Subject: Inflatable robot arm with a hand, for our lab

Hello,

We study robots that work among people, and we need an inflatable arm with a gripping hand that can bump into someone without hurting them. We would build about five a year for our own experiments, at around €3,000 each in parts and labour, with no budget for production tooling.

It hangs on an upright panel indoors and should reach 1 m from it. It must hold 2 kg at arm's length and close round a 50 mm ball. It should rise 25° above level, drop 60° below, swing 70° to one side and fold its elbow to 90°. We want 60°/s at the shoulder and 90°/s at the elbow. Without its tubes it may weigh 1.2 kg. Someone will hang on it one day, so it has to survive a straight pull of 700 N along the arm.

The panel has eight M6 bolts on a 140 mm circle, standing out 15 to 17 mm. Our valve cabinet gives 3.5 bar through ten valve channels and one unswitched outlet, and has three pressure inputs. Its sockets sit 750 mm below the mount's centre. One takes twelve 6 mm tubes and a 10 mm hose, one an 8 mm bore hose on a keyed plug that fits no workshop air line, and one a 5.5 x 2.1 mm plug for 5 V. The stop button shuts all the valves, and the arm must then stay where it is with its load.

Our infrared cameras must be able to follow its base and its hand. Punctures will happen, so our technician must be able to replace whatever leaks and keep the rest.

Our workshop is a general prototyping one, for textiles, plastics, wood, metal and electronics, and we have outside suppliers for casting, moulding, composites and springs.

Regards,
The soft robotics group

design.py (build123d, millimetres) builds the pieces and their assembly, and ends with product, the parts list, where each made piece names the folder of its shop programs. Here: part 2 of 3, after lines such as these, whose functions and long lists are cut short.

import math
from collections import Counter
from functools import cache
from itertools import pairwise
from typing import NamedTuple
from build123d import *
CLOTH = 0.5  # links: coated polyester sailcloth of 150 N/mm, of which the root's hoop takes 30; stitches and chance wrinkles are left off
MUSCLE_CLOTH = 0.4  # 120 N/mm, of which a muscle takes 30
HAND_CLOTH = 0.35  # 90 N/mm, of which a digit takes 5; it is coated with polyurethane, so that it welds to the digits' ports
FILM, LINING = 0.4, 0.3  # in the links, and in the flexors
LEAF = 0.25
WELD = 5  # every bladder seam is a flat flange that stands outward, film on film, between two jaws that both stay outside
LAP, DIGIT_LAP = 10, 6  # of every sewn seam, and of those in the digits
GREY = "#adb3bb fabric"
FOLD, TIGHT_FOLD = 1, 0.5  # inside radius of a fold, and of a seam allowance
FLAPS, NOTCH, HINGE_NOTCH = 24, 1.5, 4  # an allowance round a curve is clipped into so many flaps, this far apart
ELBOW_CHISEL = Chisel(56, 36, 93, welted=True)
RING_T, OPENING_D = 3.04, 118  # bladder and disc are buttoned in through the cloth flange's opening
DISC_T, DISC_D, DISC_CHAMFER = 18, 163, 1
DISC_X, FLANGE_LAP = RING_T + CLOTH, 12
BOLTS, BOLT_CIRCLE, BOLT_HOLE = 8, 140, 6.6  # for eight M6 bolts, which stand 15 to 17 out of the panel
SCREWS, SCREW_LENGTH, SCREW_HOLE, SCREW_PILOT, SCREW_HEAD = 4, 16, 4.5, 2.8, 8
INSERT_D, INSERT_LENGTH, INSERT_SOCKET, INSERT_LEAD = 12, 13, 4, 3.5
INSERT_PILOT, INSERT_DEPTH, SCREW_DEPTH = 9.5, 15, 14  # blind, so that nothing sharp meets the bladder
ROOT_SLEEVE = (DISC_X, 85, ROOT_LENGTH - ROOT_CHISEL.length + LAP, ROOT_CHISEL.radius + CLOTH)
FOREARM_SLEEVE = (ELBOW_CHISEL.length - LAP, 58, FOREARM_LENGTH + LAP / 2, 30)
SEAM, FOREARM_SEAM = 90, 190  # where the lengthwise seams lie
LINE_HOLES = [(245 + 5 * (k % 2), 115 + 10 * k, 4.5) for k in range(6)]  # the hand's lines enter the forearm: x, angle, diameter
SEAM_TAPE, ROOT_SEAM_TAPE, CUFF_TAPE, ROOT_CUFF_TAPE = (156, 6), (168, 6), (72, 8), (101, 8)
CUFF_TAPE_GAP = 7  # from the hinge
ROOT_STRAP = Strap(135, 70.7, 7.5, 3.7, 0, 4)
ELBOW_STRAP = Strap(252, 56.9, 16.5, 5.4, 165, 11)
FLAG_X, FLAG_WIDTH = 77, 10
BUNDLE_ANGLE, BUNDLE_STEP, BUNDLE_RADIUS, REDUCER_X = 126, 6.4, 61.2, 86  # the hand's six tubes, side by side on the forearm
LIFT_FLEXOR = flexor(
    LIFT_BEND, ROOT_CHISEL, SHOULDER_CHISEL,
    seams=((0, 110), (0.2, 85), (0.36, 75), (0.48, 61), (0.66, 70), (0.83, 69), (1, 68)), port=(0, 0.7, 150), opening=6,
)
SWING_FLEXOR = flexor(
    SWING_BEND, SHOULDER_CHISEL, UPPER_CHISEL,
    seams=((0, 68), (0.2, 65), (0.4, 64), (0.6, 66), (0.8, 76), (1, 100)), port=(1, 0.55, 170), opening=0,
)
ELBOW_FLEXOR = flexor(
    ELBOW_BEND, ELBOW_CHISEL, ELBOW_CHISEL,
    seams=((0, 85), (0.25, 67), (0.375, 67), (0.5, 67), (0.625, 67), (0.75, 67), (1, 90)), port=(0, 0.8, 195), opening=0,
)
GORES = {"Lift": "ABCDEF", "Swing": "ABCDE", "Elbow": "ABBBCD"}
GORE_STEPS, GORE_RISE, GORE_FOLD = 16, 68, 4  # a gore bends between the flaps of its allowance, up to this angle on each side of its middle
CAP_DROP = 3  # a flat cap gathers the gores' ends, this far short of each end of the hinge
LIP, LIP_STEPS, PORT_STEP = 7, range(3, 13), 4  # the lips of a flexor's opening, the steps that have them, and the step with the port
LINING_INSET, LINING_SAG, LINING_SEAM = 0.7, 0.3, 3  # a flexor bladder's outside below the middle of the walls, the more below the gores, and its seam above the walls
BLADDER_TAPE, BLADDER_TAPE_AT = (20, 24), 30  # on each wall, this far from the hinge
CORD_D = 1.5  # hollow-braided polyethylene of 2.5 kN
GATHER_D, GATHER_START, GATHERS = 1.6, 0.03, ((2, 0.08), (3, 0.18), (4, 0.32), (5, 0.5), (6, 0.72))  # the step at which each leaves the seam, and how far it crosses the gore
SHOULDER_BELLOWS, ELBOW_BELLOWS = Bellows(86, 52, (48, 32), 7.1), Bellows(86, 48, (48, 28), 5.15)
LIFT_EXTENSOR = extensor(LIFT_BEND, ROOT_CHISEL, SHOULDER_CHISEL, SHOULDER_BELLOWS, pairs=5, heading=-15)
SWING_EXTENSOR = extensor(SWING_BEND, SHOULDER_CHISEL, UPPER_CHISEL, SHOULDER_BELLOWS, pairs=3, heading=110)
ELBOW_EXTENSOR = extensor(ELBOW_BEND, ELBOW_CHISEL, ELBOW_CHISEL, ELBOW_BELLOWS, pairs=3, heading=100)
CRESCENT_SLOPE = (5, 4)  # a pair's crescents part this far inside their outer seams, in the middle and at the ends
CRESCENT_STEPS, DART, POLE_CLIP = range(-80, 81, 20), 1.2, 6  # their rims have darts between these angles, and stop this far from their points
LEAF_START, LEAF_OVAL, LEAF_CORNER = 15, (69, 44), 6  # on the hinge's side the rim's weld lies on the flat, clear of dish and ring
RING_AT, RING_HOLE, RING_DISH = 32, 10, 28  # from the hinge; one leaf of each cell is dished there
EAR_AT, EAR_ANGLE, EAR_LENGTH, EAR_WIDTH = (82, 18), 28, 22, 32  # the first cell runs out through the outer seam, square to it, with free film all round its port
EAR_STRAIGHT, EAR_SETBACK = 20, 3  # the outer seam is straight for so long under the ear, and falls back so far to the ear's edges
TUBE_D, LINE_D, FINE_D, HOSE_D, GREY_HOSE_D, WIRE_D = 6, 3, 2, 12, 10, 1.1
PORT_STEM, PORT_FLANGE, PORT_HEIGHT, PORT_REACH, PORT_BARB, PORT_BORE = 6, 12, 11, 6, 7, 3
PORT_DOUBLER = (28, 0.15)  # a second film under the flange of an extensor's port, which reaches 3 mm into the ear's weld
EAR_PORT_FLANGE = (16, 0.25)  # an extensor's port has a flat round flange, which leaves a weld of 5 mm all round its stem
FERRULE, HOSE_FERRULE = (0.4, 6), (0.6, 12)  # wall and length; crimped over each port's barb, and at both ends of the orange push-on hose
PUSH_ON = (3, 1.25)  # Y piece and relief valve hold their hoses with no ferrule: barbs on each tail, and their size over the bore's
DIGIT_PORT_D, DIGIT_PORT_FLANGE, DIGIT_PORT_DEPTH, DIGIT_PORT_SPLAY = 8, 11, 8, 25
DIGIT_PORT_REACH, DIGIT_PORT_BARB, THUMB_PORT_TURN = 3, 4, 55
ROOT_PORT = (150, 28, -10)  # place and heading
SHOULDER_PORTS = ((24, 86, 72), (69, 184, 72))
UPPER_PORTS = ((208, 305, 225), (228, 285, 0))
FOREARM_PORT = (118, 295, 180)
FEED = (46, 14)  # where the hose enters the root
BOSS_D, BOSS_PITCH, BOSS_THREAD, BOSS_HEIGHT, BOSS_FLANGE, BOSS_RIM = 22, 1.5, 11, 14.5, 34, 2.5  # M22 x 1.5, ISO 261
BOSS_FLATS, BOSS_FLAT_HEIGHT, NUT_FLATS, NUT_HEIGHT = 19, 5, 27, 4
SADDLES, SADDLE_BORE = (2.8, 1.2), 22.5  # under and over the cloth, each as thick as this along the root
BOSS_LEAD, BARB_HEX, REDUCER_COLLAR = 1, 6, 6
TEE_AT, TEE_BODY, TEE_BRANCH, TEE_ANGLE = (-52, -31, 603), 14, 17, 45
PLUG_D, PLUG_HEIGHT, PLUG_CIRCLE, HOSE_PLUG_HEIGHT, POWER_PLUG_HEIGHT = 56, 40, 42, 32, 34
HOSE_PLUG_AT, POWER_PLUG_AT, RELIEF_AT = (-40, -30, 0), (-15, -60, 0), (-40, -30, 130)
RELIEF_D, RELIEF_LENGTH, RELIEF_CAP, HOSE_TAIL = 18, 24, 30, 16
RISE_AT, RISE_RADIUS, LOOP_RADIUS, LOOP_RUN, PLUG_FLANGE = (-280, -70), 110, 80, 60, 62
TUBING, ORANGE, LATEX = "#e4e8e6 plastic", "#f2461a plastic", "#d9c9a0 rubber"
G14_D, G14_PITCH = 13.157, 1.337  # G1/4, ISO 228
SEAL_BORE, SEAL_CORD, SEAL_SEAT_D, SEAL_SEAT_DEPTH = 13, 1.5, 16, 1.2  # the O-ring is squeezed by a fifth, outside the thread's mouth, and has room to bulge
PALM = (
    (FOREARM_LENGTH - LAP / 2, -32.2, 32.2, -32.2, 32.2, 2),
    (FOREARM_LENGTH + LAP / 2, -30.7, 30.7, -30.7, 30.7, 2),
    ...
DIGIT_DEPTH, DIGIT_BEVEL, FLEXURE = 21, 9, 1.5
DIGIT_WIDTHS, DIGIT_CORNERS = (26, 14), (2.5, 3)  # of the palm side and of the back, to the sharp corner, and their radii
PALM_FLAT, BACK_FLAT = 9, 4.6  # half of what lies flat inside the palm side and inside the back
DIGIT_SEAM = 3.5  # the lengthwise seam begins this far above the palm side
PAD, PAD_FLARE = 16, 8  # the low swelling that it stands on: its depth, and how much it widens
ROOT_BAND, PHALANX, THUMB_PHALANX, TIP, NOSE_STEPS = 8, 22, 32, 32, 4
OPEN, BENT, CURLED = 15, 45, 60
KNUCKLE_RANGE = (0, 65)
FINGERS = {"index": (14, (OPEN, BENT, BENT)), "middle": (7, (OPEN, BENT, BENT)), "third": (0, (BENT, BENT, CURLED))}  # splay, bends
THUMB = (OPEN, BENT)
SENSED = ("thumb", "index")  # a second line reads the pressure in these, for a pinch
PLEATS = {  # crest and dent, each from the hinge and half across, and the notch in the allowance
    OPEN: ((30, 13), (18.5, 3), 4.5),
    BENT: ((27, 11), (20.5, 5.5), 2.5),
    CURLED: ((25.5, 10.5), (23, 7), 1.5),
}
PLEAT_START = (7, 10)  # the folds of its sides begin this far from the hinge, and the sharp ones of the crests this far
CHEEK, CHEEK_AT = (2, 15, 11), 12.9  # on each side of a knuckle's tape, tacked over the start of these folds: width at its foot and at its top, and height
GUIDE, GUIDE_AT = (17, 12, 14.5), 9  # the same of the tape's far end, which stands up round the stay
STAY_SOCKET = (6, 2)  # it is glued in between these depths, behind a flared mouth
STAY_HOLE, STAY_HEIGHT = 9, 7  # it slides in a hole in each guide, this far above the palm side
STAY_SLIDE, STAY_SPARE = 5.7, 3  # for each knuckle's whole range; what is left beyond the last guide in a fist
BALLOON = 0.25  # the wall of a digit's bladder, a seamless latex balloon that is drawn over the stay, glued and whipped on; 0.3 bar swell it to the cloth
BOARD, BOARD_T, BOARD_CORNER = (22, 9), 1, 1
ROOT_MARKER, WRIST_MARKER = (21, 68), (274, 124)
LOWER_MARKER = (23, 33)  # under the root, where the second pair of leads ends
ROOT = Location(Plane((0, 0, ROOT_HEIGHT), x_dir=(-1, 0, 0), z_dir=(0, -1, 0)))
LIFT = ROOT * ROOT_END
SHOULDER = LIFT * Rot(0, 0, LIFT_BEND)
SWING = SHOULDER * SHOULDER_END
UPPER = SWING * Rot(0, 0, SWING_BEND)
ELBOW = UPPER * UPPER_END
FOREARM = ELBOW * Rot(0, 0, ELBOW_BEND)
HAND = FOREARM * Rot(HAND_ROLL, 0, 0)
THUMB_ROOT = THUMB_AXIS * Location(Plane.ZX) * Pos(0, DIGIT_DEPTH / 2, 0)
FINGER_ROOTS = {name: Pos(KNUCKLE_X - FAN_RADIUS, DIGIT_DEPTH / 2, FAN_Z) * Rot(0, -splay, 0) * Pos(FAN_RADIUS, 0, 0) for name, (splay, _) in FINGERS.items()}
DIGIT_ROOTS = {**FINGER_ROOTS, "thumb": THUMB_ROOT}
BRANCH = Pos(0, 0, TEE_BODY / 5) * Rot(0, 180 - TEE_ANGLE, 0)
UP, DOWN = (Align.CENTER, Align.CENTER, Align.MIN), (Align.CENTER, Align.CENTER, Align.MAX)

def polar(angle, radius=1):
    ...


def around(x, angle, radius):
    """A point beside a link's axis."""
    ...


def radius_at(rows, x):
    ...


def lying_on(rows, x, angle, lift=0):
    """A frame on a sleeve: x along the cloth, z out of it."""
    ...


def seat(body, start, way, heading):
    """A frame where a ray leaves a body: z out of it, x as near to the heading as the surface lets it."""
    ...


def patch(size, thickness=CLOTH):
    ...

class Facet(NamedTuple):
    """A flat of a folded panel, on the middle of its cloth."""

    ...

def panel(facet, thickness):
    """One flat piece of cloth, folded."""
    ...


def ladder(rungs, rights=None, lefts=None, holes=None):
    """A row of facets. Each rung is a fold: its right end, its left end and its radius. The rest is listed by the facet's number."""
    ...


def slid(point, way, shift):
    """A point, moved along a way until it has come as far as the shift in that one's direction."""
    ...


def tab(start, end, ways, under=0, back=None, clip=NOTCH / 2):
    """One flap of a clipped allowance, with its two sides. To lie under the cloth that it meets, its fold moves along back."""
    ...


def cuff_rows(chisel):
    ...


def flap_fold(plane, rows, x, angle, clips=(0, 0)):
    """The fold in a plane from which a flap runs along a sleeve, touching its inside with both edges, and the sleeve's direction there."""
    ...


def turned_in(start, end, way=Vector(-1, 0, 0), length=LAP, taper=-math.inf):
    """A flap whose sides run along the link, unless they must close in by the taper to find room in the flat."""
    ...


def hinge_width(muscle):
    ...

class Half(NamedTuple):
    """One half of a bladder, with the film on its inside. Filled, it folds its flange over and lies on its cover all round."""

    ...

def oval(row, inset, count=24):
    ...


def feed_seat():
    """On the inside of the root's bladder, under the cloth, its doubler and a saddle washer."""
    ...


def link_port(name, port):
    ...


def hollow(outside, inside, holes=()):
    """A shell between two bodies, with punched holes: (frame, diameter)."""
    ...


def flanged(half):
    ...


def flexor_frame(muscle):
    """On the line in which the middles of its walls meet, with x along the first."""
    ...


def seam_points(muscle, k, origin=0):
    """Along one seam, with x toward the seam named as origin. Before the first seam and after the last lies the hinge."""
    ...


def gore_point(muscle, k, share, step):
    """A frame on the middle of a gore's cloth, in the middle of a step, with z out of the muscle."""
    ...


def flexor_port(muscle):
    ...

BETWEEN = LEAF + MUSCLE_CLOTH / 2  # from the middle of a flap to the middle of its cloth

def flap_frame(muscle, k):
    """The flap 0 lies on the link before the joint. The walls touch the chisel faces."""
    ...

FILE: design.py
def spine(bellows):
    """Where the outer and the inner allowance of a crescent meet."""
    half = math.radians(bellows.pitch / 2)
    return Vector((BETWEEN * math.cos(half) + MUSCLE_CLOTH / 2) / math.sin(half), BETWEEN)


def crescent_line(bellows, inner=False, margin=0):
    """The corners of a crescent's outer seam, or of the crease inside it. Matching sides of the two meet on the spine, so the cloth between them is flat."""
    start, way = spine(bellows), polar(inner * bellows.pitch / 2)
    reach, half = (size + margin - slope * inner for size, slope in zip((bellows.reach - start.X, bellows.half), CRESCENT_SLOPE))
    turns = [math.asin(min(half / bellows.half, 1) * math.sin(math.radians(angle))) for angle in CRESCENT_STEPS]
    corners = [(way * (reach * math.cos((a + b) / 2)) + Vector(0, 0, half * math.sin((a + b) / 2))) / math.cos((b - a) / 2) for a, b in pairwise(turns)]
    pole = Vector(0, 0, half / math.sin(turns[-1]))
    return [start + corner for corner in (-pole, *corners, pole)]


def window_edge(bellows, margin=0, step=10):
    start, (reach, half) = spine(bellows), (size - margin for size in bellows.window)
    return [start + polar(bellows.pitch / 2, (reach - start.X) * way.X) + Vector(0, 0, half * way.Y) for way in map(polar, range(-90, 91, step))]


def crescent_tail(bellows, side):
    """The outer and the inner corner of the allowance at one end of a crescent. It runs on toward the hinge until the pairs lie on each other."""
    end = Vector(MUSCLE_CLOTH / math.tan(math.radians(bellows.pitch / 2)), -MUSCLE_CLOTH / 2).rotate(Axis.Z, bellows.pitch / 2)
    return [end + Vector(0, 0, side * half) for half in (bellows.half - FOLD, bellows.window[1])]


def crescent(bellows):
    """It lies flat on its fellow, to which it is sewn round the window. Its rim slopes over to the next pair, and ends in a lip that closes over the cell."""
    crease, seam, edge = crescent_line(bellows, inner=True), crescent_line(bellows), crescent_line(bellows, margin=LIP)
    for line in (crease, seam):
        for end, before in ((0, 1), (-1, -2)):
            line[end] += (line[before] - line[end]).normalized() * POLE_CLIP
    rim = []
    for k in range(len(CRESCENT_STEPS)):
        ways, along = [edge[j] - seam[j] for j in (k, k + 1)], (seam[k + 1] - seam[k]).normalized()
        lip = tab(*seam[k : k + 2], [way - Vector(0, LEAF * way.cross(along).length / LIP) for way in ways], clip=DART / 2)
        dart = (crease[k + 1] - crease[k]).normalized() * (DART / 2)
        rim.append(Facet((crease[k] + dart, crease[k + 1] - dart), [lip], FOLD))
    return Facet((), [*rim, *crescent_tail(bellows, 1), *window_edge(bellows)[::-1], *crescent_tail(bellows, -1)[::-1]])


def on_ear(length, aside=0, height=0):
    """A point on the ear of the first flap."""
    flat = Vector(EAR_AT) + polar(EAR_ANGLE, length) + polar(EAR_ANGLE + 90, aside)
    return Vector(flat.X, height, flat.Y)


def extensor_wall(bellows, ear):
    """The first wall has the ear. Beyond its seam along the hinge, a wall only bears on its chisel face."""
    level, half = -BETWEEN if ear else BETWEEN, EAR_WIDTH / 2 + LIP
    edge = [Vector(point.X, level, point.Z) for point in crescent_line(bellows, margin=LIP)]
    if ear:
        below, above = ([point for point in edge if (point - on_ear(0)).dot(on_ear(0, side) - on_ear(0)) > half] for side in (-1, 1))
        corners = [(LIP / 2 - EAR_SETBACK, half), (EAR_LENGTH + half - LIP, half), (EAR_LENGTH + half, half - LIP)]
        edge = [*below, *(on_ear(length, side * aside, level) for side in (-1, 1) for length, aside in corners[::-side]), *above]
    return Facet((), [Vector(FOLD, level, edge[0].Z), *edge, Vector(FOLD, level, edge[-1].Z)])


def port_patch():
    """It covers the ear's film and the port's flange. It is sewn on the first crescent's lip, and last, from outside, round the wall's ear."""
    half, level, drop = EAR_WIDTH / 2, BETWEEN + MUSCLE_CLOTH, Vector(0, -2 * BETWEEN, 0)
    corners = [on_ear(length, side * half, level) for side in (-1, 1) for length in (-EAR_SETBACK, LIP - EAR_SETBACK, EAR_LENGTH + half)[::-side]]
    seam = [on_ear(0, side * EAR_STRAIGHT / 2, level) for side in (1, -1)]
    flaps = [tab(p, q, [(q - p).normalized().rotate(Axis.Y, 90) * LIP + drop] * 2) for p, q in pairwise(corners[1:-1])]
    return Facet((), [corners[0], *flaps, corners[-1], *seam], holes=[(on_ear(EAR_LENGTH, 0, level), PORT_STEM + 1)])


def leaf_outline(ear=False):
    with BuildSketch() as outline:
        with Locations((LEAF_START, 0)):
            Ellipse(*LEAF_OVAL)
        split(bisect_by=Plane.YZ.offset(LEAF_START))
        fillet(outline.vertices().group_by(Axis.X)[0], LEAF_CORNER)
        if ear:
            with Locations(EAR_AT):
                SlotCenterToCenter(2 * EAR_LENGTH, EAR_WIDTH, rotation=EAR_ANGLE)
    return outline.sketch


def leaf(ear=False, holes=()):
    outline = leaf_outline(ear)
    with BuildPart() as piece:
        extrude(outline, amount=LEAF)
        for centre, diameter in holes:
            with Locations(centre):
                Hole(diameter / 2)
    return piece.part


def dished_leaf(bellows):
    """Its dish lies on the cell before. The rings are welded first, on the flat, and then each rim, with the other leaves folded back."""
    top, dishes = Plane(Rot(0, -bellows.pitch, 0) * Pos(RING_AT, 0, -LEAF)), []
    for inset in (0, LEAF):
        with BuildPart() as dish:
            for plane, diameter in ((Plane(Pos(RING_AT + LEAF_CORNER / 2, 0, LEAF - inset)), RING_DISH), (top.offset(-inset), RING_HOLE + 2 * WELD)):
                with BuildSketch(plane):
                    Circle(diameter / 2 - inset / 2)
            loft(ruled=True)
        dishes.append(dish.part)
    return Half(*dishes, leaf_outline(), Plane.XY, LEAF, [(top, RING_HOLE)])


def make_shoulder_ear_wall():
    return panel(extensor_wall(SHOULDER_BELLOWS, ear=True), MUSCLE_CLOTH)


def make_shoulder_end_wall():
    return panel(extensor_wall(SHOULDER_BELLOWS, ear=False), MUSCLE_CLOTH)


def make_elbow_ear_wall():
    return panel(extensor_wall(ELBOW_BELLOWS, ear=True), MUSCLE_CLOTH)


def make_elbow_end_wall():
    return panel(extensor_wall(ELBOW_BELLOWS, ear=False), MUSCLE_CLOTH)


def make_shoulder_crescent():
    return panel(crescent(SHOULDER_BELLOWS), MUSCLE_CLOTH)


def make_elbow_crescent():
    return panel(crescent(ELBOW_BELLOWS), MUSCLE_CLOTH)


def make_port_patch():
    return panel(port_patch(), MUSCLE_CLOTH)


def make_ear_leaf():
    return leaf(ear=True)


def make_port_leaf():
    return leaf(ear=True, holes=[((RING_AT, 0), RING_HOLE), (Vector(EAR_AT) + polar(EAR_ANGLE, EAR_LENGTH), PORT_BORE)])


def make_port_doubler():
    """A second layer of film round an extensor's port, between its flange and the leaf."""
    return tube(PORT_DOUBLER[0], PORT_BORE, 0, PORT_DOUBLER[1])


def make_ring_leaf():
    return leaf(holes=[((RING_AT, 0), RING_HOLE)])


def make_end_leaf():
    """Removable transfer adhesive holds it on the end wall, and keeps the cells from bunching. The liner is pulled once it is in."""
    return leaf()


def make_shoulder_dished_leaf():
    return flanged(dished_leaf(SHOULDER_BELLOWS))


def make_elbow_dished_leaf():
    return flanged(dished_leaf(ELBOW_BELLOWS))


# ---------------------------------------------------------------- hand
# A digit's pieces are cut flat and sewn to each other while it lies open. Its lengthwise seam comes last, inside out, and it is turned like the finger of a glove.
# Stay and balloon then go in at the root, whose floor still hangs open


def digit_point(x, lean, height, side, ply=0):
    """On a side of a digit, in a plane that leans by the bevel. The ply 0 is the digit's skin, and the ply 1 lies inside it."""
    slope = math.atan2(DIGIT_WIDTHS[0] - DIGIT_WIDTHS[1], 2 * DIGIT_DEPTH)
    half = DIGIT_WIDTHS[0] / 2 - height * math.tan(slope) - (ply + 0.5) * HAND_CLOTH / math.cos(slope)
    return Vector(x + lean * height * math.tan(math.radians(DIGIT_BEVEL)), -height, side * half)


def ply_heights(ply):
    """Of its middle on the palm side and on the back."""
    return (ply + 0.5) * HAND_CLOTH, DIGIT_DEPTH - (ply + 0.5) * HAND_CLOTH


def across(point, half):
    return Vector(point.X, point.Y, half), Vector(point.X, point.Y, -half)


def band(near, far, at_near=None, at_far=None):
    """A length of a digit between two planes (x, lean). Its facets are the seam's lap, the palm side, a side, the back and the other side."""
    (palm, back), (low, high) = ply_heights(0), (radius - HAND_CLOTH for radius in DIGIT_CORNERS)
    edges = ((DIGIT_SEAM + DIGIT_LAP, -1, -1, 0), (palm, -1, -1, low), (palm, 1, 0, low), (back, 1, 0, high), (back, -1, 0, high), (DIGIT_SEAM, -1, 0, 0))
    return ladder([(digit_point(*near, *edge), digit_point(*far, *edge), radius) for *edge, radius in edges], at_near, at_far)


def phalanx(length):
    return band((FLEXURE, 1), (length - FLEXURE, -1))


def fingertip():
    """Its palm side runs on over the rounded ends of its sides, and under its back."""
    (palm, _), (_, back) = ply_heights(0), ply_heights(1)
    radius = (back - palm) / 2
    arc = [Vector(TIP - radius, palm + radius) + polar(180 * k / NOSE_STEPS - 90, radius) for k in range(NOSE_STEPS + 1)]
    right, left = ([digit_point(point.X, 0, point.Y, side) for point in arc] for side in (1, -1))
    start, end = across(right[0], PALM_FLAT), across(right[-1], BACK_FLAT)
    rungs = [start, *list(zip(right, left))[1:-1], end, [point - Vector(DIGIT_LAP, 0) for point in end]]
    wings = [{0: [(3 * edge[0] + edge[1]) / 4], NOSE_STEPS - 1: [(3 * edge[-1] + edge[-2]) / 4]} for edge in (right, left)]
    nose, flaps = ladder([(*rung, DIGIT_CORNERS[0]) for rung in rungs], *wings), []
    for edge in (right[::-1], left):
        centre = (edge[0] + edge[-1]) / 2
        flaps.append([tab(p, q, [Vector(0, 0, -math.copysign(DIGIT_LAP, p.Z))] * 2, HAND_CLOTH, centre - (p + q) / 2, FOLD) for p, q in pairwise(edge)])
    flaps[0][-1] = (right[0] + right[1]) / 2  # in the root of the dart there is no cloth for a flap
    return band((FLEXURE, 1), (TIP - radius - FOLD, 0), at_far={1: [nose], 2: flaps[0], 4: flaps[1]})


def digit_root():
    """Its palm side folds up into a floor, which carries the port. The flaps of its other sides lie under that, and all is sewn through to the palm."""
    foot, floor = (-FLEXURE - ROOT_BAND + slanted(depth * HAND_CLOTH) for depth in (0.5, 1.5))
    palm, back = ply_heights(0)
    corners = [digit_point(foot, -1, height, side) for side in (1, -1) for height in (palm, back)[::side]]
    hole = stay_hole(mouth(floor)).origin
    flaps = [tab(p, q, [(stay_hole(mouth(foot)).origin - point).normalized() * (DIGIT_LAP - FOLD) for point in (p, q)], clip=HINGE_NOTCH) for p, q in pairwise(corners)]
    wall = [digit_point(floor, -1, height, side, 3) for side in (-1, 1) for height in (DIGIT_SEAM, back - DIGIT_CORNERS[1] / 2)[::-side]]
    floor = Facet(across(digit_point(floor, -1, palm, 0), -PALM_FLAT), wall, holes=[(hole, DIGIT_PORT_D)])
    return band((foot + FOLD + HAND_CLOTH, -1), (-FLEXURE, -1), at_near={k: [item] for k, item in enumerate([floor, *flaps], 1)})


def knuckle_ribs(bend):
    """The corners along one side of a knuckle's back, from the piece before to the piece after. The frame's y halves the bend."""
    end, (crest, dent, _) = digit_point(0, 1, ply_heights(1)[1], 1, 1).rotate(Axis.Z, bend / 2), PLEATS[bend]
    top = polar(bend / 2 + DIGIT_BEVEL - 90, crest[0]) + Vector(0, 0, crest[1])
    return [*(Vector(-point.X, point.Y, point.Z) for point in (end, top)), Vector(0, -dent[0], dent[1]), top, end]


def knuckle_back(bend):
    """A pleated strip, which opens as the digit fills. Its ends lie on those of the sides, and then inside the pieces before and after."""
    *_, dent, top, end = knuckle_ribs(bend)
    ply, onward = polar(bend / 2 + DIGIT_BEVEL, HAND_CLOTH), polar(bend / 2)
    crest, foot = slid(top, top - dent, ply), slid(end, onward, ply)
    rows = [(crest, top.Z), (foot, BACK_FLAT), (end + onward * (FLEXURE + DIGIT_LAP), BACK_FLAT)]
    rows = [*((Vector(-point.X, point.Y), half) for point, half in rows[::-1]), (dent, dent.Z), *rows]
    wing = foot + (crest - foot).normalized() * FOLD
    wings = ({1: [Vector(-point.X, point.Y, point.Z)], 4: [point]} for point in across(wing, wing.Z))
    return ladder([(*across(*row), HAND_CLOTH) for row in rows], *wings)


def knuckle_side(bend):
    """A fan, pleated as the back is. Its flaps lie under the back, and inside the pieces before and after."""
    pole, ribs, notch = digit_point(0, 0, 0, 1, 1), knuckle_ribs(bend), PLEATS[bend][-1]
    ways = [(point - pole).normalized() for point in ribs]
    shorts = (DIGIT_CORNERS[1] - FOLD, notch, FOLD, notch, DIGIT_CORNERS[1] - FOLD)
    rungs = [(point - way * short, pole + way * PLEAT_START[k % 2]) for k, (point, way, short) in enumerate(zip(ribs, ways, shorts))]
    first, last = ([point + polar(turn, FLEXURE + DIGIT_LAP) for point in rungs[k]] for k, turn in ((0, 180 - bend / 2), (-1, bend / 2)))
    laps = [[ribs[k] + ways[k] / 2 - Vector(0, 0, DIGIT_LAP - FOLD), rungs[j][0] - Vector(0, 0, DIGIT_LAP + FOLD)] for k, j in ((0, 1), (4, 3))]
    flaps = [[tab(p, q, [Vector(0, 0, -point.Z / 2) for point in (p, q)], HAND_CLOTH, pole - (p + q) / 2, notch)] for p, q in pairwise(ribs[1:4])]
    return ladder([(*rung, HAND_CLOTH) for rung in (first, *rungs, last)], dict(enumerate([laps[0], *flaps, laps[1][::-1]], 1)))


def knuckle_tape(bend):
    """The hinge, inside the palm side of two pieces. A cheek stands up on each side of the knuckle, and the stay's guide on its far end."""
    height, (foot, top, rise) = ply_heights(1)[0], GUIDE
    inner, outer, hole, tip = (Vector(x, -y).rotate(Axis.Z, bend / 2) for x, y in ((FLEXURE, height), (GUIDE_AT, height), (GUIDE_AT, STAY_HEIGHT), (GUIDE_AT, rise)))
    before = Vector(-inner.X, inner.Y)
    rungs = [across(*rung) for rung in ((before + polar(180 - bend / 2, DIGIT_LAP), PALM_FLAT), (before, PALM_FLAT), (inner, PALM_FLAT), (outer, foot / 2), (tip, top / 2))]
    (foot, top, rise), cheeks = CHEEK, []
    for side in (1, -1):
        rows = ((foot, 0, PALM_FLAT), (foot, 0, CHEEK_AT), (top, rise, CHEEK_AT))
        neck, crease, edge = ([Vector(end * side * width / 2, inner.Y - up, side * z) for end in (-1, 1)] for width, up, z in rows)
        cheeks.append({1: [neck[0], Facet(crease, edge, HAND_CLOTH), neck[1]]})
    return ladder([(*rung, TIGHT_FOLD) for rung in rungs], *cheeks, holes={3: [(hole, STAY_HOLE)]})


def mouth(x):
    """The slanted plane in which a piece of a digit ends; it looks toward the tip."""
    return Plane((x, 0, 0), x_dir=(0, 0, 1), z_dir=polar(-DIGIT_BEVEL))


def slanted(wall):
    """The length along a digit of a slanted wall."""
    return wall / math.cos(math.radians(DIGIT_BEVEL))


def digit_seat(root):
    """The flat of the palm on which a digit's root stands."""
    return Plane(root * mouth(-FLEXURE - ROOT_BAND).location)


def stay_hole(plane):
    """A frame in the wall that lies in a mouth plane."""
    return Plane(plane.from_local_coords((0, STAY_HEIGHT, 0)), x_dir=plane.y_dir, z_dir=plane.z_dir)


def root_port(root):
    """The frame of a digit's port. The forearm's bladder swells round its inner end, and steadies it."""
    return stay_hole(digit_seat(root)).offset(2 * HAND_CLOTH)


@cache
def palm_body(inset):
    """The hand, with a flat for each finger and a pad for the thumb."""
    sections = [oval(row, inset) for row in PALM]
    with BuildPart() as body:
        add([Solid.make_loft(sections[:2], ruled=True), Solid.make_loft(sections[1:])])
        for root in FINGER_ROOTS.values():
            split(bisect_by=digit_seat(root).offset(-inset), keep=Keep.BOTTOM)
        for depth, flare in ((PAD, PAD_FLARE), (0, 0)):
            with BuildSketch(digit_seat(THUMB_ROOT).offset(-depth - inset)), Locations((0, DIGIT_DEPTH / 2)):
                RectangleRounded(DIGIT_WIDTHS[0] + 2 * flare - inset, DIGIT_DEPTH + 2 * flare - inset, 2 * DIGIT_CORNERS[1] + flare - inset / 2)
        loft(ruled=True)
    return body.part


def palm_half(side, wall):
    """The front of the hand (side 1) is one cloth thinner all over, so that the back laps it."""
    return split(palm_body(wall + HAND_CLOTH * (side > 0)), Plane((0, -side * LAP / 2, 0), z_dir=(0, side, 0)), mode=Mode.PRIVATE)


def palm_holes(side):
    return [(root_port(root).offset(-1), DIGIT_PORT_D + 0.5) for root in (DIGIT_ROOTS if side > 0 else FINGER_ROOTS).values()]


def make_hand_back():
    return hollow(palm_half(-1, 0), palm_half(-1, HAND_CLOTH), palm_holes(-1))


def make_palm():
    return hollow(palm_half(1, 0), palm_half(1, HAND_CLOTH), palm_holes(1))


def make_digit_root():
    return panel(digit_root(), HAND_CLOTH)


def make_open_knuckle():
    return panel(knuckle_back(OPEN), HAND_CLOTH)


def make_open_knuckle_side():
    return panel(knuckle_side(OPEN), HAND_CLOTH)


def make_open_knuckle_tape():
    return panel(knuckle_tape(OPEN), HAND_CLOTH)


def make_bent_knuckle():
    return panel(knuckle_back(BENT), HAND_CLOTH)


def make_bent_knuckle_side():
    return panel(knuckle_side(BENT), HAND_CLOTH)


def make_bent_knuckle_tape():
    return panel(knuckle_tape(BENT), HAND_CLOTH)


def make_curled_knuckle():
    return panel(knuckle_back(CURLED), HAND_CLOTH)


def make_curled_knuckle_side():
    return panel(knuckle_side(CURLED), HAND_CLOTH)


def make_curled_knuckle_tape():
    return panel(knuckle_tape(CURLED), HAND_CLOTH)


def make_phalanx():
    return panel(phalanx(PHALANX), HAND_CLOTH)


def make_thumb_phalanx():
    return panel(phalanx(THUMB_PHALANX), HAND_CLOTH)


def make_fingertip():
    return panel(fingertip(), HAND_CLOTH)


class Knuckle(NamedTuple):
    """One hinge of the hand, and the piece that it moves."""

    name: str
    on: str
    frame: Location
    bend: float
    piece: str


def digit(name, bends, piece, length):
    frame, on = HAND * DIGIT_ROOTS[name], "forearm"
    for k, bend in enumerate(bends, 1):
        yield Knuckle(f"{name} {k}", on, frame, bend, piece if k < len(bends) else "Fingertip")
        frame, on = frame * Rot(0, 0, bend) * Pos(length, 0, 0), f"{name} {k}"


KNUCKLES = [k for name, (_, bends) in FINGERS.items() for k in digit(name, bends, "Phalanx", PHALANX)]
KNUCKLES += digit("thumb", THUMB, "Thumb phalanx", THUMB_PHALANX)


# ---------------------------------------------------------------- root mount and feed


def screw_places():
    return PolarLocations(BOLT_CIRCLE / 2, SCREWS, start_angle=180 / BOLTS)


def bolt_places():
    return PolarLocations(BOLT_CIRCLE / 2, BOLTS)


def ring_holes():
    with BuildSketch() as holes:
        Circle(OPENING_D / 2)
        with bolt_places():
            Circle(BOLT_HOLE / 2)
        with screw_places():
            Circle(SCREW_HOLE / 2)
    return holes.sketch


def make_root_disc():
    """Closes the root sleeve once the bladder is in. Both edges bear on cloth, and are broken."""
    with BuildPart() as disc:
        Cylinder(DISC_D / 2, DISC_T, align=UP)
        chamfer(disc.edges().filter_by(GeomType.CIRCLE), DISC_CHAMFER)
        with bolt_places():
            Cylinder(INSERT_PILOT / 2, INSERT_DEPTH, align=UP, mode=Mode.SUBTRACT)
        with screw_places():
            Cylinder(SCREW_PILOT / 2, SCREW_DEPTH, align=UP, mode=Mode.SUBTRACT)
    return disc.part


def root_flange():
    """Trapped between disc and clamp ring. Its allowance is turned up and sewn into the root sleeve, under the hem."""
    plane = Plane.YZ.offset(RING_T + CLOTH / 2)
    flaps = [turned_in(*flap_fold(plane, ROOT_SLEEVE, DISC_X + FLANGE_LAP, SEAM + 360 * k / FLAPS), FLANGE_LAP) for k in range(FLAPS)]
    holes = [(plane.from_local_coords(place.position), diameter) for places, diameter in ((bolt_places(), BOLT_HOLE), (screw_places(), SCREW_HOLE)) for place in places]
    return Facet((), flaps, holes=[*holes, (plane.origin, OPENING_D)])


def make_root_flange():
    return panel(root_flange(), CLOTH)


def make_clamp_ring():
    with BuildPart() as ring:
        with BuildSketch():
            Circle(DISC_D / 2)
            add(ring_holes(), mode=Mode.SUBTRACT)
        extrude(amount=RING_T)
        with screw_places():
            Cone(SCREW_HEAD / 2, 0, SCREW_HEAD / 2, align=UP, mode=Mode.SUBTRACT)
    return ring.part


SEAL_FLOOR = BOSS_HEIGHT - SEAL_SEAT_DEPTH


def boss_profile():
    """Radius and height round the feed boss, from its bore at the inner end. The bladder's inside is at height 0."""
    neck, rim = BOSS_D / 2, BOSS_FLANGE / 2
    return [(G14_D / 2, -BOSS_RIM), (rim, -BOSS_RIM), (rim, 0), (neck, 0), (neck, BOSS_HEIGHT - BOSS_LEAD), (neck - BOSS_LEAD, BOSS_HEIGHT),
            (SEAL_SEAT_D / 2, BOSS_HEIGHT), (SEAL_SEAT_D / 2, SEAL_FLOOR), (G14_D / 2, SEAL_FLOOR)]


def turned(profile):
    with BuildPart() as piece:
        with BuildSketch(Plane.XZ):
            Polygon(*profile, align=None)
        revolve(axis=Axis.Z)
    return piece.part


def make_feed_boss():
    """A bulkhead fitting of polyurethane, 70 Shore D, welded into the root bladder and tapped G1/4 (ISO 228).

    A spanner holds its flats against nut and barb.
    """
    with BuildPart() as boss:
        add(turned(boss_profile()))
        with Locations((0, 0, BOSS_HEIGHT)), PolarLocations(BOSS_FLATS, 2):
            Box(BOSS_FLATS, BOSS_D, BOSS_FLAT_HEIGHT, align=DOWN, mode=Mode.SUBTRACT)
    return boss.part


def saddle(side):
    """A washer with one face curved as the root is. The nut squeezes the sleeve and its doubler between the outer (side 1) and the inner one."""
    thickness, slope = SADDLES[side > 0], math.atan2(ROOT_SLEEVE[1] - ROOT_SLEEVE[3], ROOT_SLEEVE[2] - ROOT_SLEEVE[0])
    radius = radius_at(ROOT_SLEEVE, FEED[0]) / math.cos(slope) - 2 * CLOTH * (side < 0)
    with BuildPart() as washer:
        Cylinder(BOSS_FLANGE / 2, sum(SADDLES), align=UP)
        with Locations((0, 0, thickness + side * radius)):
            Cylinder(radius, 2 * BOSS_FLANGE, rotation=(90, 90, 0), mode=Mode.SUBTRACT if side > 0 else Mode.INTERSECT)
        Hole(SADDLE_BORE / 2)
    return washer.part


def make_inner_saddle():
    return saddle(-1)


def make_outer_saddle():
    return saddle(1)


def make_marker_board():
    with BuildPart() as board:
        with BuildSketch():
            RectangleRounded(*BOARD, BOARD_CORNER)
        extrude(amount=BOARD_T)
    return board.part


# ---------------------------------------------------------------- bought parts


def tube(outside, bore, start, end):
    return turned([(bore / 2, start), (outside / 2, start), (outside / 2, end), (bore / 2, end)])


def weld_port(foot):
    """Its foot is a flange, which is welded to a bladder; the barb takes a tube of 4 mm bore."""
    stem, bore, top = PORT_STEM / 2, PORT_BORE / 2, PORT_HEIGHT + TUBE_D / 2
    with BuildPart() as port:
        add(turned([*foot, (stem, top - 1), (stem - 1, top), (0, top)]))
        with Locations(Plane((0, 0, PORT_HEIGHT), z_dir=(1, 0, 0))):
            add(turned([(0, 0), (stem - 0.2, 0), (2.4, PORT_REACH), (2, PORT_REACH), (2, PORT_REACH + 3), (2.4, PORT_REACH + 3),
                (1.8, PORT_REACH + PORT_BARB), (0, PORT_REACH + PORT_BARB)]))
            Cylinder(bore, PORT_REACH + PORT_BARB, align=UP, mode=Mode.SUBTRACT)
        with Locations((0, 0, PORT_HEIGHT + bore + 0.2)):
            Cylinder(bore + 0.2, 2 * PORT_HEIGHT, align=DOWN, mode=Mode.SUBTRACT)
    return port.part


def make_elbow_port():
    """Its flange lies inside the bladder, on the film."""
    return weld_port([(0, -1.6), (PORT_FLANGE / 2, -1.6), (PORT_FLANGE / 2, -0.7), (PORT_STEM / 2, -0.2)])


def make_flange_port():
    """Its flange is welded onto the doubler on the flat leaf before the cell is closed, and bears on the port patch."""
    rim, foot = EAR_PORT_FLANGE[0] / 2, PORT_DOUBLER[1]
    top = foot + EAR_PORT_FLANGE[1]
    return weld_port([(0, foot), (rim, foot), (rim, top), (PORT_STEM / 2, top)])


def make_lock_nut():
    with BuildPart() as nut:
        with BuildSketch():
            RegularPolygon(NUT_FLATS / 2, 6, major_radius=False)
            Circle(BOSS_D / 2, mode=Mode.SUBTRACT)
        extrude(amount=NUT_HEIGHT)
    return nut.part


def make_bladder_tape():
    """Keeps a flexor's bladder from bunching. Its liner is pulled once the bladder is in, and it peels off again."""
    return patch(BLADDER_TAPE, LINING_INSET - MUSCLE_CLOTH / 2)


def make_tube_ferrule():
    return tube(TUBE_D + 2 * FERRULE[0], TUBE_D, 0, FERRULE[1])


def digit_barbs(sensed):
    """Frames with z along each barb of a digit's port."""
    return [Pos(0, 0, -DIGIT_PORT_DEPTH) * Rot(0, 0, side * DIGIT_PORT_SPLAY) * Rot(0, 90 + DIGIT_PORT_SPLAY, 0) for side in ((-1, 1) if sensed else (0,))]


def digit_port(sensed):
    """Its flange is welded to the floor of a digit's root. Its socket takes the stay, and each barb a 2 mm line."""
    body, rim, (floor, flare), end = DIGIT_PORT_D / 2, DIGIT_PORT_FLANGE / 2, STAY_SOCKET, DIGIT_PORT_DEPTH + 1.6
    with BuildPart() as port:
        add(turned([(0, -end), (2.4, -end), (2.4, -floor - 0.8), (body, -floor - 0.4), (body, 0), (rim, 0), (rim, 0.8), (body - 0.2, 0.8),
            (TUBE_D / 2, -flare), (TUBE_D / 2, -floor), (0, -floor)]))
        with Locations(*digit_barbs(sensed)):
            add(turned([(0, 0), (FINE_D / 2, 0), (FINE_D / 2, DIGIT_PORT_REACH), *tail(1.3, DIGIT_PORT_REACH, DIGIT_PORT_BARB),
                (0, DIGIT_PORT_REACH + DIGIT_PORT_BARB)]))
            Cylinder(0.4, DIGIT_PORT_REACH + DIGIT_PORT_BARB, align=UP, mode=Mode.SUBTRACT)
        Cylinder(1.5, DIGIT_PORT_DEPTH + 0.8, align=DOWN, mode=Mode.SUBTRACT)
    return port.part


def make_digit_port():
    return digit_port(sensed=False)


def make_sensing_port():
    return digit_port(sensed=True)

def tail(hose_bore, start, length, way=1, barbs=1, crest=1.125):
    """The outline of a spigot. The usual one has one barb, an eighth wider than the hose that it holds."""
    teeth = [(size, (k + 1) / (barbs + 1)) for k in range(barbs) for size in (1, crest)]
    return [(hose_bore / 2 * size, way * (start + length * share)) for size, share in ((1, 0), *teeth, (0.92, 1))]


def reducer(body, large, small, bore):
    """A straight barbed joint along z, with a collar between its two tails. The tubes hold it."""
    half = REDUCER_COLLAR / 2
    return turned([(bore / 2, -half - 5), *tail(large, half, 5, -1)[::-1], (body / 2, -half), (body / 2, half), *tail(small, half, 4), (bore / 2, half + 4)])


def make_tube_reducer():
    return reducer(TUBE_D, 4, 2, 1.2)


def make_line_reducer():
    return reducer(LINE_D + 0.6, 2, 1.3, 0.8)


def make_hose_barb():
    with BuildPart() as barb:
        with BuildSketch():
            RegularPolygon(17 / 2, 6, major_radius=False)
        extrude(amount=BARB_HEX)
        Cylinder(G14_D / 2 - 0.65 * G14_PITCH, G14_PITCH, align=DOWN)  # run-out, where the O-ring sits
        with Locations((0, 0, -G14_PITCH)):
            Cylinder(G14_D / 2, 8 - G14_PITCH, align=DOWN)
        with Locations((0, 0, BARB_HEX)):
            Cylinder(4, 4, align=UP)
        with Locations(*[(0, 0, BARB_HEX + 4 + 4.5 * k) for k in range(4)]):
            Cone(4.5, 3.9, 4.5, align=UP)
        Cylinder(3, 80, mode=Mode.SUBTRACT)
    return barb.part


def make_o_ring():
    with BuildPart() as ring:
        Torus((SEAL_BORE + SEAL_CORD) / 2, SEAL_CORD / 2)
    return ring.part


def make_hose_ferrule():
    return tube(HOSE_D + 2 * HOSE_FERRULE[0], HOSE_D, 0, HOSE_FERRULE[1])


def make_hose_tee():
    """A Y piece: the run lies along z, and the branch slants down from it."""
    with BuildPart() as tee:
        Cylinder(HOSE_D / 2 + 1, TEE_BODY)
        for way in (1, -1):
            add(turned([(0, 0), *tail(HOSE_D - 4, TEE_BODY / 2, HOSE_TAIL, way, *PUSH_ON), (0, way * (TEE_BODY / 2 + HOSE_TAIL))]))
        with Locations(BRANCH):
            Cylinder(GREY_HOSE_D / 2 - 0.5, TEE_BRANCH, align=UP)
            add(turned([(0, TEE_BRANCH), *tail(GREY_HOSE_D - 4, TEE_BRANCH, HOSE_TAIL, 1, *PUSH_ON), (0, TEE_BRANCH + HOSE_TAIL)]))
            Cylinder(2, TEE_BRANCH + HOSE_TAIL, align=UP, mode=Mode.SUBTRACT)
        Cylinder(3, TEE_BODY + 2 * HOSE_TAIL, mode=Mode.SUBTRACT)
    return tee.part


def make_relief_valve():
    """In the orange hose, so that it guards the links whatever they are plugged into. Its spring and poppet lie in the cap."""
    with BuildPart() as valve:
        Cylinder(RELIEF_D / 2, RELIEF_LENGTH)
        for way in (1, -1):
            add(turned([(0, 0), *tail(HOSE_D - 4, RELIEF_LENGTH / 2, HOSE_TAIL, way, *PUSH_ON), (0, way * (RELIEF_LENGTH / 2 + HOSE_TAIL))]))
        with Locations(Rot(0, -90, 0)):
            Cylinder(RELIEF_D / 2 - 1, RELIEF_CAP, align=UP)
        with Locations(Pos(6 - RELIEF_CAP, 0, 0) * Rot(90, 0, 0)):
            Cylinder(2.5, RELIEF_D, mode=Mode.SUBTRACT)  # vents
        Cylinder(3, RELIEF_LENGTH + 2 * HOSE_TAIL, mode=Mode.SUBTRACT)
    return valve.part


def make_tube_plug():
    """Joins the twelve tubes and the grey hose to the valve cabinet in one go. Each way grips its tube, and shuts as the plug is pulled."""
    with BuildPart() as plug:
        Cylinder(PLUG_D / 2, PLUG_HEIGHT, align=UP)
        Cylinder(PLUG_FLANGE / 2, 12, align=UP)
        with Locations((PLUG_D / 2, 0, 12)):
            Box(3, 4, 12, align=UP)  # key
        with PolarLocations(PLUG_CIRCLE / 2, 12):
            Cylinder(TUBE_D / 2, PLUG_HEIGHT, align=UP, mode=Mode.SUBTRACT)
        Cylinder(GREY_HOSE_D / 2, PLUG_HEIGHT, align=UP, mode=Mode.SUBTRACT)
    return plug.part


def make_hose_plug():
    """Its keys fit the cabinet's socket only, and no workshop air line. It shuts as it is pulled."""
    with BuildPart() as plug:
        add(turned([(2.7, 0), (7, 0), (7, 14), (6, 14), (6, 17), (7, 17), (7, 24), (9, 24), (9, HOSE_PLUG_HEIGHT),
            *tail(HOSE_D - 4, HOSE_PLUG_HEIGHT, HOSE_TAIL), (2.7, HOSE_PLUG_HEIGHT + HOSE_TAIL)]))
        with Locations((0, 0, 17)), PolarLocations(7, 2, angular_range=240):
            Box(3, 2.5, 7, align=UP)
    return plug.part


def make_power_plug():
    """Barrel plug 5.5 x 2.1."""
    return turned([(1.05, 0), (2.75, 0), (2.75, 10), (4.5, 10), (4.5, 26), (3, POWER_PLUG_HEIGHT), (1.05, POWER_PLUG_HEIGHT)])


def make_wood_insert():
    """Cuts its own thread in the disc."""
    with BuildPart() as insert:
        add(tube(INSERT_D, 6, -INSERT_LENGTH, 0))
        with BuildSketch():
            RegularPolygon(3.1, 6, major_radius=False)
        extrude(amount=-INSERT_SOCKET, mode=Mode.SUBTRACT)
    return insert.part


def make_ring_screw():
    with BuildPart() as screw:
        add(turned([(0, -SCREW_LENGTH), (0.15, -SCREW_LENGTH), (2, 4.8 - SCREW_LENGTH), (2, -2), (4, 0), (0, 0)]))
        with PolarLocations(0, 2, angular_range=180):
            Box(4, 0.9, 1.6, align=DOWN, mode=Mode.SUBTRACT)
    return screw.part


# ---------------------------------------------------------------- places

LINKS = {"root": ROOT, "shoulder": SHOULDER, "upper": UPPER, "forearm": FOREARM}
MOUNT = ROOT * Location(Plane.YZ)
FEED_PLACE = ROOT * feed_seat().location
NUT_PLACE = FEED_PLACE * Pos(0, 0, FILM + sum(SADDLES) + 2 * CLOTH)
BARB_PLACE = FEED_PLACE * Pos(0, 0, BOSS_HEIGHT)
TEE_PLACE = Location(Plane(TEE_AT, x_dir=(-1, 0, 0), z_dir=(0, 0, 1)))
HINGES = {  # frame, link before, link after, flexor, extensor
    "Lift": (LIFT, "root", "shoulder", LIFT_FLEXOR, LIFT_EXTENSOR),
    "Swing": (SWING, "shoulder", "upper", SWING_FLEXOR, SWING_EXTENSOR),
    "Elbow": (ELBOW, "upper", "forearm", ELBOW_FLEXOR, ELBOW_EXTENSOR),
}
LINK_PORTS = [("root", ROOT_PORT), *(("shoulder", p) for p in SHOULDER_PORTS), *(("upper", p) for p in UPPER_PORTS), ("forearm", FOREARM_PORT)]


class Port(NamedTuple):
    link: str
    place: Location
    bladder: str  # that it is welded into
    piece: str = "Elbow port"


@cache
def ports():
    found = [Port(link, LINKS[link] * link_port(link, port).location, f"{link.title()} bladder A-1") for link, port in LINK_PORTS]
    for k, (joint, (frame, before, _, ball, bellows)) in enumerate(HINGES.items(), 1):
        on_leaf = Plane(on_ear(EAR_LENGTH, 0, LEAF), x_dir=polar(bellows.heading).rotate(Axis.X, 90), z_dir=(0, 1, 0))
        found.append(Port(before, frame * flexor_frame(ball) * flexor_port(ball).location, f"{joint} flexor bladder A-1"))
        found.append(Port(before, frame * flap_frame(bellows, 0) * on_leaf.location, f"Port doubler-{k}", "Flange port"))
    return found


def port_copy(number):
    piece = ports()[number].piece
    return f"{piece}-{sum(port.piece == piece for port in ports()[: number + 1])}"


def digit_port_place(name):
    return HAND * root_port(DIGIT_ROOTS[name]).location * Rot(0, 0, THUMB_PORT_TURN * (name == "thumb"))


def flexor_place(joint):
    frame, *_, muscle, _ = HINGES[joint]
    return frame * flexor_frame(muscle)


def gore_places(joint, letter):
    muscle = HINGES[joint][3]
    return [flexor_place(joint) * Rot(0, 0, share * muscle.gap) for (share, _), its in zip(muscle.seams, GORES[joint]) if its == letter]


def cap_places(joint):
    return [flexor_place(joint) * Pos(0, 0, side * (HINGES[joint][3].half - CAP_DROP + MUSCLE_CLOTH)) for side in (1, -1)]


def bladder_tape_places(joint):
    walls = (Rot(-90, 0, 0), Rot(0, 0, HINGES[joint][3].gap) * Rot(90, 0, 0))
    return [flexor_place(joint) * wall * Pos(BLADDER_TAPE_AT, 0, MUSCLE_CLOTH / 2) for wall in walls]


def flap_places(joint):
    frame, *_, muscle = HINGES[joint]
    return [frame * flap_frame(muscle, k) for k in range(muscle.pairs + 1)]


def crescent_places(*joints):
    return [place for joint in joints for before, after in pairwise(flap_places(joint)) for place in (before, after * Rot(180, 0, 0))]


def leaf_places(cells, second, joints=HINGES):
    """Of the first or the second leaf, in a slice of each extensor's cells."""
    return [flap * Rot(90, 0, 0) * Pos(0, 0, -LEAF * second) for joint in joints for flap in flap_places(joint)[cells]]


def hose_ferrule_places():
    return [BARB_PLACE * Pos(0, 0, BARB_HEX + 4), Pos(HOSE_PLUG_AT) * Pos(0, 0, HOSE_PLUG_HEIGHT)]


def cuff_tapes(frame, chisel, size, lift=0):
    return [frame * lying_on(cuff_rows(chisel), -CUFF_TAPE_GAP - size[0] / 2, angle, lift) for angle in (90, 270)]


def seam_tape(frame, rows, angle, start, size=SEAM_TAPE):
    return frame * lying_on(rows, start + size[0] / 2, angle)


def marker_places():
    x, angle = WRIST_MARKER
    wrist = seat(palm_body(0), (x, 0, 0), around(0, angle, 1), around(0, angle + 90, 1))
    root, lower = (ROOT * lying_on(ROOT_SLEEVE, *place) * Rot(0, 0, -90) for place in (ROOT_MARKER, LOWER_MARKER))
    return [root, HAND * wrist.location, lower]


def on_line(stop):
    """A frame with z along a tube, at one of its points."""
    return Location(Plane(stop[1], z_dir=stop[2]))


# ---------------------------------------------------------------- tubes and wires


def at(link, x, angle, radius):
    return (link, (LINKS[link] * Pos(around(x, angle, radius))).position)


def hanging(x, y, z, link="root"):
    return (link, Vector(x, y, z))


def leaving(link, frame, point, way):
    start = (frame * Pos(point)).position
    return (link, start, (frame * Pos(Vector(point) + Vector(way))).position - start)


def shifted(stop, distance):
    return (stop[0], stop[1] + stop[2] * distance, stop[2])


def from_port(number):
    """A tube lies straight as far as the barb reaches."""
    link, frame, *_ = ports()[number]
    return [leaving(link, frame, (PORT_REACH + x, 0, PORT_HEIGHT), (1, 0, 0)) for x in (0, PORT_BARB + 1)]


def into(stop):
    return (stop[0], stop[1], -stop[2])


def to_port(number):
    return [into(stop) for stop in from_port(number)[::-1]]


def floor_loop():
    """Frames along the bundle, from its plug: out along the floor, round, back, and up."""
    rise = [Pos(*RISE_AT, PLUG_FLANGE / 2) * Pos(0, RISE_RADIUS, RISE_RADIUS) * Rot(turn, 0, 0) * Pos(0, -RISE_RADIUS, 0) for turn in (90, 45, 0)]
    half_turn = [rise[0] * Pos(-LOOP_RADIUS, 0, -LOOP_RUN) * Rot(0, turn, 0) * Pos(LOOP_RADIUS, 0, 0) for turn in (180, 135, 90, 45, 0)]
    return [half_turn[0] * Pos(0, 0, -2 * LOOP_RUN), *half_turn, *rise]


def from_plug(socket, radius=PLUG_CIRCLE / 2):
    return [leaving("root", frame, polar(30 * socket, radius), (0, 0, 1)) for frame in floor_loop()]


def smooth(stops):
    """Gives each point that has no direction the one between its neighbours."""
    out = []
    for k, stop in enumerate(stops):
        before, here, after = stops[max(k - 1, 0)][1], stop[1], stops[min(k + 1, len(stops) - 1)][1]
        way = stop[2] if len(stop) > 2 else sum((v.normalized() for v in (here - before, after - here) if v.length), Vector())
        out.append((stop[0], here, way.normalized()))
    return out


def cable(diameter, finish, stops):
    through = [[link, [round(v, 2) for v in point], [round(v, 3) for v in way]] for link, point, way in smooth(stops)]
    return {"d": diameter, "finish": finish, "through": through}


def on_forearm(x, angle, lift):
    return at("forearm", x, angle, (radius_at(FOREARM_SLEEVE, x) if x > FOREARM_SLEEVE[0] else ELBOW_CHISEL.radius) + lift)


# The hand's lines: the digit that each serves, its way over the forearm as (x, angle), and where it steps down to 2 mm
HAND_LINES = (
    ("thumb", ((103, 122), (118, 120), (146, 113.5), (174, 115.5), (196, 120)), (214, 123.5)),
    ("thumb", ((103, 127), (118, 124), (146, 119.5), (174, 121.5), (205, 130.5)), (226, 135)),
    ("index", ((106, 138.5), (128, 138.5), (165, 140.5), (193, 143.5)), (220, 145.5)),
    ("index", ((106, 144), (128, 143), (165, 145), (193, 149)), (210, 152)),
    ("middle", ((106, 150), (128, 147.5), (165, 150), (193, 154.5)), (221, 161.5)),
    ("third", ((106, 160), (122, 166), (152, 175), (176, 181)), (197, 182)),
)
# The slack loop round the elbow, in the forearm's frame: its uppermost and its lowest tube
ELBOW_LOOP = (((37, -34, 60), (34, -66, 42)), ((13, -26, 73), (4, -60, 55)), ((-13, -1, 74), (-26, -34, 63)), ((-41, 36, 56), (-67, 18, 39)))
LOOP_SLACK = ((0, 0, 4, 11), (0, 0, 5, 3), (0, 0, 0, 1), (0, 0, 4, 5), (0, 0, 1, 3), (0, 0, 2, 5))
# Inside the hand, between bladder and cover; these 2 x 1.3 lines are of the stay's hard polyurethane, so that the bladder doesn't press them shut
PALM_WAYS = (
    ((278, -20, 22.5), (287, -16.5, 26), (292, -8, 30.5)),
    ((283, -24, 16.5), (292, -21.5, 20), (303, -12, 27)),
    ((283.5, -26.5, 11), (305, -23.5, 12), (316.5, -20.5, 15.5), (327.5, -16, 21.5)),
    ((285.5, -27.5, 6.5), (304.5, -24.5, 4.5), (318.5, -21, 5.5), (330, -17, 10.5)),
    ((286.5, -27.5, 2.5), (304.5, -25, -1.5), (320.5, -20.5, -2.5), (332.5, -16.5, -3)),
    ((286, -27.5, -5.5), (305, -24, -13.5), (321.5, -19, -21), (333.5, -14, -27)),
)
UNDER_ELBOW_STRAP = ((240, 2, 60.6), (266, -1, 62.6))  # x, turn, radius


class HandLine(NamedTuple):
    tube: list
    reducer: tuple
    line: list
    fitting: tuple
    fine: list


def in_forearm(point, frame=FOREARM):
    return ("forearm", (frame * Pos(point)).position)


def to_digit(k):
    """The end of a hand line, on its barb."""
    name = HAND_LINES[k][0]
    barb = digit_port_place(name) * digit_barbs(name in SENSED)[[line[0] for line in HAND_LINES[:k]].count(name)]
    return [leaving("forearm", barb, (0, 0, DIGIT_PORT_REACH + reach), (0, 0, -1)) for reach in (DIGIT_PORT_BARB, 0)]


def under_elbow_strap(place):
    """Eight tubes lie side by side there."""
    return [at("upper", x, ELBOW_STRAP.toward + BUNDLE_STEP * (place - 2.5) * 1.1 + turn, radius) for x, turn, radius in UNDER_ELBOW_STRAP]


@cache
def hand_line(k):
    """Up from the plug, through the elbow strap, round the elbow in a slack loop, down the forearm and into the hand."""
    _, way, step_down = HAND_LINES[k]
    angle = BUNDLE_ANGLE + BUNDLE_STEP * k
    reducer = leaving("forearm", FOREARM, around(REDUCER_X, angle, BUNDLE_RADIUS), (1, 0, 0))
    loop = [Vector(top) + (Vector(bottom) - Vector(top)) * (k / 5) for top, bottom in ELBOW_LOOP]
    loop = [in_forearm(point + point.normalized() * slack) for slack, point in zip(LOOP_SLACK[k], loop)]
    bow = at("upper", 198, 163.5 + 7 * k, 80) if k else at("upper", 196, 157, 98)
    fall = [*from_plug(4 + k), hanging(-346 + 8.6 * k, -118 - 4 * k, 330), at("upper", 178, 197 + 3.5 * k, 132 + 3 * (k == 0)), bow]
    tube = [*fall, *under_elbow_strap(k), *loop[::-1], at("forearm", 56, angle - 0.3, BUNDLE_RADIUS - 0.7 + 0.7 * k), shifted(reducer, -8),
        shifted(reducer, -REDUCER_COLLAR / 2)]
    door, entry, _ = LINE_HOLES[k]
    line = [shifted(reducer, REDUCER_COLLAR / 2), *(on_forearm(x, a, 1.8) for x, a in way), on_forearm(*step_down, 2.1), on_forearm(door - 6, entry, 1.3)]
    fitting = smooth(line)[-2]
    inside = [leaving("forearm", FOREARM * lying_on(FOREARM_SLEEVE, door, entry), (0, 0, -CLOTH / 2), (1, 0, -0.8)),
        on_forearm(door + 6, entry, -1.8), on_forearm(FOREARM_SLEEVE[2], entry, -1.7), *(in_forearm(point, HAND) for point in PALM_WAYS[k]), *to_digit(k)]
    return HandLine(tube, reducer, [*line[:-2], shifted(fitting, -REDUCER_COLLAR / 2)], fitting, [shifted(fitting, REDUCER_COLLAR / 2), line[-1], *inside])


def stay(name):
    """Straight when free. Its way is longer in a fist than in an open hand, so its end slides in the fingertip. The empty balloon lies round it."""
    knuckles = [k for k in KNUCKLES if k.name.startswith(name)]
    beyond = STAY_SPARE + STAY_SLIDE * sum(1 - k.bend / KNUCKLE_RANGE[1] for k in knuckles)
    stops = [leaving("forearm", digit_port_place(name), (0, 0, z), (0, 0, 1)) for z in (-STAY_SOCKET[0], FOLD)]
    stops += [leaving(k.name, k.frame * Rot(0, 0, k.bend), (GUIDE_AT, -STAY_HEIGHT, 0), (1, 0, 0)) for k in knuckles]
    return [cable(TUBE_D, TUBING, [*stops, shifted(stops[-1], beyond)]), cable(TUBE_D + 2 * BALLOON, LATEX, [*stops[1:], shifted(stops[-1], beyond + FOLD)])]


def cords():
    """One round the window of each pair of crescents, and one in each seam between two gores, which takes their pull past the caps.

    Each runs back between hinge tape and flexor wall, is spliced into a ring there, and is sewn on all along.
    """
    found = []
    for joint, (_, before, after, ball, muscle) in HINGES.items():
        ends = [Vector(FOLD + CLOTH, 0, side * hinge_width(ball) / 2) for side in (-1, 1)]
        way = [ends[0], *window_edge(muscle.bellows, CORD_D / 2, 30), ends[1]]
        for k, flap in enumerate(flap_places(joint)[:-1]):
            found.append([(before if 2 * k < muscle.pairs else after, (flap * Pos(point)).position) for point in way])
        for k in range(1, len(GORES[joint])):
            seam, link = seam_points(ball, k), before if k <= len(GORES[joint]) // 2 else after
            found.append([(link, (flexor_place(joint) * Pos(point)).position) for point in ((0, 0, seam[0].Z), *seam[::2], (0, 0, seam[-1].Z))])
    return [cable(CORD_D, GREY, stops) for stops in found]


def gathers():
    """The lift flexor's first gore is eased into its seam on the root."""
    found = []
    for first, share in GATHERS:
        for side in (1, -1):
            steps = [(GORE_STEPS - 1 + side * (2 * step + 1)) // 2 for step in range(first, -1, -1)]
            points = [gore_point(LIFT_FLEXOR, 0, GATHER_START + share * math.sin(math.pi / 2 * k / first), step).origin for k, step in enumerate(steps)]
            found.append(cable(GATHER_D, GREY, [("root", (flexor_place("Lift") * Pos(point)).position) for point in points]))
    return found


def flag_place():
    angle = BUNDLE_ANGLE + 2.5 * BUNDLE_STEP
    return FOREARM * Location(Plane(around(FLAG_X, angle, BUNDLE_RADIUS * math.cos(math.radians(BUNDLE_STEP / 2)) + TUBE_D / 2),
        x_dir=around(0, angle + 90, 1), z_dir=around(0, angle, 1)))


def under_root_strap(angle):
    """From the wall's side of the strap to the shoulder's."""
    return [at("root", 114, angle, 88), leaving("root", ROOT, around(ROOT_STRAP.x + 3, angle, radius_at(ROOT_SLEEVE, ROOT_STRAP.x) + 3.6), (1, -0.1, 0))]


def slack_loop(y):
    """It hangs from the root strap, and pays out as the shoulder rises."""
    return [hanging(x, y, z) for x, z in ((-166, 661), (-168, 604), (-193, 591), (-217, 609), (-224, 646))]


def muscle_tubes():
    return [
        [*from_plug(1), hanging(-161, 18, 305), hanging(-126, 19, 526), hanging(-106, 19, 625), *under_root_strap(-11), at("root", 171, -24, 70),
            at("root", 191, -62, 69), at("root", 200, -109, 70), *to_port(6)],
        [*from_plug(2), hanging(-198, 10, 310), hanging(-153, 9, 478), hanging(-108, 8, 620), *under_root_strap(-5), hanging(-158, 9, 676),
            hanging(-183, 17, 671), *to_port(7)],
        [*from_plug(0), hanging(-206, -12, 320), hanging(-160, -6, 483), hanging(-109, -2, 620), *under_root_strap(1), *slack_loop(6),
            hanging(-238, 24, 672), hanging(-259, 38, 678), *to_port(8)],
        [*from_plug(3), hanging(-263, -8, 326), hanging(-219, -9, 410), hanging(-144, -18, 556), hanging(-110, -12, 628), *under_root_strap(7),
            *slack_loop(-10)[:-1], hanging(-227, -23, 643), hanging(-236, -51, 671), *to_port(9)],
        [*from_plug(10), hanging(-294, -142, 330), at("upper", 178, 218, 132), at("upper", 198, 205.5, 80), *under_elbow_strap(6),
            at("upper", 278, 192, 63), *to_port(10)],
        [*from_plug(11), hanging(-285, -146, 330), at("upper", 178, 221.5, 132), at("upper", 198, 212.5, 80), *under_elbow_strap(7),
            at("upper", 291, 210, 66), at("upper", 296, 249, 82), at("upper", 271, 286, 87), *to_port(11)],
    ]


def link_jumpers():
    """The four link bladders are filled one from the other."""
    return [
        [*from_port(0), hanging(-197, -40, 671), hanging(-214, -46, 634), hanging(-233, -55, 627), hanging(-261, -64, 646),
            hanging(-273, -63, 694), *to_port(1)],
        [*from_port(2), at("upper", 48, 76, 85), at("upper", 84, 64, 77), at("upper", 129, 35, 71), at("upper", 156, 6, 70),
            at("upper", 168, -15, 94), at("upper", 177, -27, 94), *to_port(3)],
        [*from_port(4), at("upper", 280, 272, 68), leaving("upper", ELBOW, (-5, 6, -88), (1, 1, 0)), at("forearm", 52, 271, 69),
            at("forearm", 78, 285, 65.5), *to_port(5)],
    ]
